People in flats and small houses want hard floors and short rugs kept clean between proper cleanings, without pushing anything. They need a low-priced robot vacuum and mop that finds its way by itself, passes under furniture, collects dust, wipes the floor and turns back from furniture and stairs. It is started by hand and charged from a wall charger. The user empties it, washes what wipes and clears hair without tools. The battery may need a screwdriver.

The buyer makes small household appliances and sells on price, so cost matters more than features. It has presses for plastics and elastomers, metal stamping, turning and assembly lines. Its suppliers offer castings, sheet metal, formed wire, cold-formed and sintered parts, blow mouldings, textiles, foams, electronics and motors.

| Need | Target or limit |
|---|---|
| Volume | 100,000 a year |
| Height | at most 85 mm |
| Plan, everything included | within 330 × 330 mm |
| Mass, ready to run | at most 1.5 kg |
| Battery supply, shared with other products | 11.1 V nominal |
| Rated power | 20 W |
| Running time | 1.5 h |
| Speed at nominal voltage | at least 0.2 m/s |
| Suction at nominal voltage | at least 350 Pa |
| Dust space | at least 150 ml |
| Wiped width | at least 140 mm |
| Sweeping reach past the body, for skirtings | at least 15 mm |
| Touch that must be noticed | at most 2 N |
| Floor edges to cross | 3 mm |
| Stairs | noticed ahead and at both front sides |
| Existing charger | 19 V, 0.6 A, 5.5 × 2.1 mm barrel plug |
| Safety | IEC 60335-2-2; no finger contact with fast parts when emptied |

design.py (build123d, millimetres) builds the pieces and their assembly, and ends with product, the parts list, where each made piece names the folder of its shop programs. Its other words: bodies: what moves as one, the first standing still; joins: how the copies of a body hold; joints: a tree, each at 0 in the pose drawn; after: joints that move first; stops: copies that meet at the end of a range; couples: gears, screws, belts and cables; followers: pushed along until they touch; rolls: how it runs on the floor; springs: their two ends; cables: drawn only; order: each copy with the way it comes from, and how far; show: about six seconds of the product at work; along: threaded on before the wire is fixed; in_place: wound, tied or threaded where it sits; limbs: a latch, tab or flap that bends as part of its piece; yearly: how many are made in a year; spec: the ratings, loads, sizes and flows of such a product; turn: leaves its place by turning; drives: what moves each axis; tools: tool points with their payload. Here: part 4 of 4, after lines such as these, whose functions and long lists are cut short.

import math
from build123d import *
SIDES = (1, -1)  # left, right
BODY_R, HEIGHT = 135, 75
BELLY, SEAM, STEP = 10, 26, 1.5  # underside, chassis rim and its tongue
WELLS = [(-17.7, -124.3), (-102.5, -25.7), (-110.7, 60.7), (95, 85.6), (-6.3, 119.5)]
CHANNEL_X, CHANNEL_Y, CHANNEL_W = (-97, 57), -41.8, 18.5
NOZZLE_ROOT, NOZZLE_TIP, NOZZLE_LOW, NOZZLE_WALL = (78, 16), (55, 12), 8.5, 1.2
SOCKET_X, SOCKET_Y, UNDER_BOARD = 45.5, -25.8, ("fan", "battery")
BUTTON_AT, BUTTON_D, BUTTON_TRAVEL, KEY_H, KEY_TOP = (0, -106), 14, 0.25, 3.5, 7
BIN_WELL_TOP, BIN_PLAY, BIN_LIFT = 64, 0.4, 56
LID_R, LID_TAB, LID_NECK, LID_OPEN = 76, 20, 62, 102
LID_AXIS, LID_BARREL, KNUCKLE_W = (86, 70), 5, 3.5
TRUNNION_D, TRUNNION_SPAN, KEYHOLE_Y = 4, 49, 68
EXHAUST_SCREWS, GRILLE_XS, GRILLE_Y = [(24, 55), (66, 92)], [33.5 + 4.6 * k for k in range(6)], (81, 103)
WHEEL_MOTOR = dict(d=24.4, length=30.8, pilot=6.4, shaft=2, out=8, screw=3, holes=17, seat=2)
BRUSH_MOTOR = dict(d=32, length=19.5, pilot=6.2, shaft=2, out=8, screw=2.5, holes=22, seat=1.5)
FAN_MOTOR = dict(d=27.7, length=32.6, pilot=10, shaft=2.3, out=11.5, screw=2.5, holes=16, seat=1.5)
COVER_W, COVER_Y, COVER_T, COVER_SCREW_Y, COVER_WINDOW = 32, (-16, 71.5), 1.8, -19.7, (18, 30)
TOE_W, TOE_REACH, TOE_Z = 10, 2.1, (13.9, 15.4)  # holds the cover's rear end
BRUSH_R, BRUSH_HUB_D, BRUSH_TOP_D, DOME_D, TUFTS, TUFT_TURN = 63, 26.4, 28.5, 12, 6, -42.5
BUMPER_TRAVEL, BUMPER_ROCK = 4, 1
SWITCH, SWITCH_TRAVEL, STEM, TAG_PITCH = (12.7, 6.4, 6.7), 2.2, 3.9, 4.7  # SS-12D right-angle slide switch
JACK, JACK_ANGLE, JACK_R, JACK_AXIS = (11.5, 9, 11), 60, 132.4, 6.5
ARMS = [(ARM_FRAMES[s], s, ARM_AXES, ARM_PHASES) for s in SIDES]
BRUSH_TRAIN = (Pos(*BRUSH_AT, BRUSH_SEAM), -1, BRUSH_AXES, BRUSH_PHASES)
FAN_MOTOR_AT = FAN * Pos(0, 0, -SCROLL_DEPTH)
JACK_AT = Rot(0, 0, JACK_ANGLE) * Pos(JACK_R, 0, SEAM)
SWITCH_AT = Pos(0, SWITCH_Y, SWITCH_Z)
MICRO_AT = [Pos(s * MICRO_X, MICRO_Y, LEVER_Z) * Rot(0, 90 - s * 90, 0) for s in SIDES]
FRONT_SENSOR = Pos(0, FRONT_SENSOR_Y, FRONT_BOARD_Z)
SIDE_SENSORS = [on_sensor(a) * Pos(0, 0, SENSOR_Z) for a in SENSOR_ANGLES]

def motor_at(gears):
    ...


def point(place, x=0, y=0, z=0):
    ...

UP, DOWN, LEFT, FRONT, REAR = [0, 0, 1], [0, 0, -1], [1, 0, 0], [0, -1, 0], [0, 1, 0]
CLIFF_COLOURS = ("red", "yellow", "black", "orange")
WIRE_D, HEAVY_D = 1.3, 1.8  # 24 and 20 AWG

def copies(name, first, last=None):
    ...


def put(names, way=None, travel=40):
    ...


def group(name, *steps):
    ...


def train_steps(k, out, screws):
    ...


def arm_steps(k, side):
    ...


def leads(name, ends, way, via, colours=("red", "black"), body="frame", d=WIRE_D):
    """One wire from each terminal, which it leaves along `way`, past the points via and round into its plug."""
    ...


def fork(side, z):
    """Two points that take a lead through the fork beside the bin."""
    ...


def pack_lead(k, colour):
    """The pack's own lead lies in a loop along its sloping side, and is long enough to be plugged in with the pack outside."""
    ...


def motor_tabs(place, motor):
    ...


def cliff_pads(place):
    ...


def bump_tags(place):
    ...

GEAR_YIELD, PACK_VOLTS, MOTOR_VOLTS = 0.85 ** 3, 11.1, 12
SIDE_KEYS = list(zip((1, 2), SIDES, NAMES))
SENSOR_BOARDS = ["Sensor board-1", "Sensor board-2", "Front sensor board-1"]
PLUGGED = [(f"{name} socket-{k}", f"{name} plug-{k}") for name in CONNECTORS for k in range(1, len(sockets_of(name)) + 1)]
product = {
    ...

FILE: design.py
    # Rails. Battery: 11.1 V (12.6 full) from the pack's protection board, by "battery" (10 A plug, 20 AWG), through a resettable fuse.
    #   Motors: the battery behind a power MOSFET; 1.3 A running, and 7.7 A if every motor starts or stalls at once.
    #   Charger: 19 V 0.6 A from the jack, by "charger". A CN3703 step-down charger gives 0.74 A and then 12.6 V by itself, with the main switch on or off;
    #     it wakes a pack that has cut off, and stops when the thermistor (the third wire of "battery") is warm.
    #   Logic: 3.3 V, 70 mA at most, from an AMS1117 on the motors' rail; asleep, with the cliff sensors off, the robot draws 7 mA.
    # Left and right wheel motors (0.2 A, 1.1 A stalled): the two bridges of a TB6612, by the leads "left wheel" and "right wheel" (2 A plugs).
    # Brush motor (0.2 A, 1 A stalled) and fan motor (0.8 A, 4.4 A stalled): a MOSFET and a flywheel diode each, by "brush" (3 A plug) and "fan" (10 A plug, 20 AWG).
    # Each motor returns through a shunt that the controller reads: it stops a jammed motor within a second, and beeps.
    # Cliff sensors, by "left cliff", "front cliff" and "right cliff": supply, an analogue input, ground, and the pulsed emitter, so that daylight is subtracted.
    # Bump switches: an input each, by "left bump" and "right bump".
    # The main switch, by "switch", is the stop: it carries only the power MOSFET's gate, and so cuts every drive. There are no brakes or encoders.
    "cables": [
        *leads("left wheel", motor_tabs(motor_at(ARMS[0]), WHEEL_MOTOR), (-7, 0, -5), [(37, 38, 46), (52, 30, 48), *fork(1, 60.5), (57, -50, 65)], body="left arm"),
        *leads("right wheel", motor_tabs(motor_at(ARMS[1]), WHEEL_MOTOR), (9, 0, 0), [(-36, 40, 61), *fork(-1, 61), (-74, -62, 65)], body="right arm"),
        *leads("brush", motor_tabs(motor_at(BRUSH_TRAIN), BRUSH_MOTOR), (0, 0, 6), [(66, -76, 67)], ("black", "red")),
        *leads("fan", motor_tabs(FAN_MOTOR_AT, FAN_MOTOR), (0, 11, 0), [(26, 80, 38), (32, 48, 38), (46, 32, 41), *fork(1, 55), (50.9, -27, 47), (51.2, -52, 43)], d=HEAVY_D),
        *leads("left cliff", cliff_pads(SIDE_SENSORS[0]), (0, 0, 22), [(92, -76, 50), (66, -100, 62)], CLIFF_COLOURS),
        *leads("right cliff", cliff_pads(SIDE_SENSORS[1]), (0, 0, 22), [(-92, -80, 54), (-76, -96, 60)], CLIFF_COLOURS),
        *leads("front cliff", cliff_pads(FRONT_SENSOR), (0, 0, 12), [(15, -124.5, 47)], CLIFF_COLOURS),
        *leads("left bump", bump_tags(MICRO_AT[0]), (-7, 0, 0), [(16, -109, 38), (28, -124, 45)], ("white", "black")),
        *leads("right bump", bump_tags(MICRO_AT[1]), (7, 0, 0), [(-16, -109, 38), (-33, -123, 45)], ("white", "black")),
        *[pack_lead(k, colour) for k, colour in enumerate(("black", "white", "red"))],
        *leads("switch", [point(SWITCH_AT, x, 1 - SWITCH[1], SWITCH[2] / 2 + 3) for x in (0, TAG_PITCH)], (0, 0, 12), [(10, 113, 44), (-28, 88, 46), (-32, 44, 46), *fork(-1, 57.5), (-70, -54, 60)], ("white", "black")),
        *leads("charger", [point(JACK_AT, 1.5 - JACK[0], s * 2.5, JACK[2] - JACK_AXIS + 3) for s in SIDES], (0, 0, 10), [(30, 98, 41), (-30, 91, 41), (-35, 44, 42), *fork(-1, 54), (-65, -44, 56)]),
    ],
    "order": [
        put("Chassis-1"), put("Inlet nozzle-1", UP, 65), put("Inlet gasket-1", UP, 55), put("Battery pad-1", DOWN, 45),
        *[step for k, holder in ((1, "Roller fork-1"), (2, "Roller holder-1")) for step in (
            group(f"roller {k}", put(f"Roller-{k}"), put(f"Roller pin-{k}", LEFT, 15), put(holder, DOWN, 15)), put(f"@roller {k}", DOWN, 15))],
        put("Holder screw-1", DOWN, 15), put(copies("Sensor housing", 1, 2), DOWN, 15),
        *[step for k, (board, screw) in enumerate(zip(SENSOR_BOARDS, ("Sensor screw-1", "Sensor screw-2", "Fork screw-1")), 1) for step in (
            group(f"sensor {k}", put(board), put([f"Cliff emitter-{k}", f"Cliff receiver-{k}"], DOWN, 5)), put(f"@sensor {k}", UP, 25), put(screw, UP, 20))],
        *[step for k, s, _ in SIDE_KEYS for step in (arm_steps(k, s), put(f"@arm {k}", UP, 70))],
        put(copies("Pivot bridge", 1, 2), UP, 50), {"put": copies("Pivot cap", 1, 2), "path": [[0, 0, 3], [0, 12, 0], [0, 0, 50]]},
        put([*copies("Bridge screw", 1, 4), *copies("Cap screw", 1, 2)], UP, 50), put(copies("Arm spring", 1, 2), UP, 20),
        {"put": copies("Drive cover", 1, 2), "turn": {"at": [0, COVER_Y[1], BELLY + 1], "axis": LEFT, "angle": 6}, "path": [[0, -TOE_REACH - 0.1, 0], [0, 0, -20]]},
        put(copies("Cover screw", 1, 2), DOWN, 15),
        group("brush drive", *train_steps(3, DOWN, copies("Brush motor screw", 1, 2))), put("@brush drive", UP, 65), put(copies("Brush case screw", 1, 3), UP, 40),
        group("fan", put("Fan scroll-1"), put(["Fan motor-1", "Fan motor rotor-1"], REAR, 15), put(copies("Fan motor screw", 1, 2), FRONT, 20), put("Motor ring-1", REAR, 20),
              group("impeller", put("Impeller-1"), put("Impeller shroud-1", FRONT, 10)), put("@impeller", FRONT, 20),
              put("Fan cover-1", FRONT, 10), put(copies("Fan case screw", 1, 4), FRONT, 15), put("Fan gasket-1", FRONT, 10)),
        put("@fan", UP, 60), put(copies("Fan foot screw", 1, 2), UP, 45),
        *[put([f"Bump switch-{k}", f"Bump switch plunger-{k}"], UP, 35) for k in (1, 2)],
        put(copies("Bumper lever", 1, 2), UP, 35), put(copies("Lever spring", 1, 2), UP, 30),
        put("Bumper-1", UP, 65), put(copies("Post washer", 1, 2), UP, 45), put(copies("Post screw", 1, 2), UP, 50),
        group("main switch", put(["Main switch-1", "Main switch slider-1"]), put("Switch knob-1", REAR, 8)), put("@main switch", UP, 35), put("Charging jack-1", UP, 35),
        group("board", put("Main board-1"), put(["Start key-1", "Start key plunger-1"], UP, 10), put("Button-1", UP, 10),
              # Each plug comes on its lead, and is pushed in when board and lead are both at hand
              *[put(list(pair), DOWN if pair[0].split()[0].lower() in UNDER_BOARD else UP, 10) for pair in PLUGGED]),
        put("@board", UP, 25), put(copies("Board screw", 1, 4), UP, 25),

        group("top", put("Top shell-1"), put("Magnet-2", UP, 10), group("lid", put("Lid-1"), put("Magnet-1", DOWN, 10)),
              {"put": ["@lid"], "turn": {"at": [0, *LID_AXIS], "axis": [-1, 0, 0], "angle": 90}, "path": [[0, 0, -TRUNNION_D - 0.5], [0, KEYHOLE_Y - LID_AXIS[0], 0], [0, 0, 20]]},
              put(copies("Pivot cap", 3, 4), DOWN, 45), put(copies("Cap screw", 3, 4), DOWN, 50), put("Exhaust duct-1", DOWN, 50), put(copies("Duct screw", 1, 2), DOWN, 35)),
        group("bin", put("Bin-1"), put("Inlet flap-1", UP, 30), put("Flap clamp-1", UP, 30),
              group("filter", put("Filter frame-1"), put("Filter fabric-1", FRONT, 5)), put("@filter", UP, 50), put("Bin cover-1", UP, 18)),
        put("@bin", UP, 60), put("@top", UP, 55), put(copies("Shell screw", 1, len(WELLS)), DOWN, 55),
        put("Bumper rim-1", DOWN, 15), put(copies("Rim screw", 1, 3), DOWN, 15),
        group("pack", put("Battery-1"), put("Battery end pad-1", LEFT, 8), put("Battery end pad-2", [-1, 0, 0], 8)), put("@pack", DOWN, 45),
        put("Battery cover-1", DOWN, 12), put(copies("Battery cover screw", 1, 2), DOWN, 15),
        group("hatch", put("Hatch-1"), put("Scraper-1", DOWN, 8)), put("@hatch", DOWN, 20),
        put("Felt washer-1", DOWN, 15), group("side brush", put("Brush hub-1"), put(copies("Tuft", 1, TUFTS), UP, 8),
                                              group("socket", put("Brush socket-1"), put("Brush magnet-1", DOWN, 6)), put("@socket", UP, 8)), put("@side brush", DOWN, 18),
        group("cloth", put("Cloth backing-1"), put("Cloth pile-1", DOWN, 8), {"put": ["Cloth binding-1"], "in_place": "wound"}, *[put([f"Loop strip-{k}", f"Hook strip-{k}"], UP, 8) for k in (1, 2)]),
        put("@cloth", DOWN, 12),
    ],
    "show": [
        {"move": {"switch": SWITCH_TRAVEL, "button": BUTTON_TRAVEL}, "seconds": 0.4},
        {"move": {"roll": 350, "brush": -1440, "fan": 5400, "flap": 50, "button": 0}, "seconds": 1.8, "steady": True},
        {"move": {"bumper.slide": BUMPER_TRAVEL, "brush": -1620, "fan": 6120}, "seconds": 0.3, "steady": True},
        # Nothing looks behind the robot, so it backs up for 0.2 s at most
        {"move": {"roll": 310, "bumper.slide": 0, "brush": -1740, "fan": 6720}, "seconds": 0.2, "steady": True},
        {"move": {"lid": LID_OPEN, "flap": 0, "switch": 0}, "seconds": 0.8},
        {"move": {"bin": BIN_LIFT}, "seconds": 0.6},
        {"move": {"bin": 0}, "seconds": 0.5},
        {"move": {"lid": 0}, "seconds": 0.6},
    ],
    "spec": {
        "size": [278, 295, HEIGHT], "grams": 1350, "volts": PACK_VOLTS, "watts": 20, "run_hours": 1.5,
        "flows": [{"of": "air", "in": [0, CHANNEL_Y, NOZZLE_LOW + 1], "out": [GRILLE_XS[2], sum(GRILLE_Y) / 2, HEIGHT - 6], "open": {"flap": 50}, "bore": 5}],
    },
}
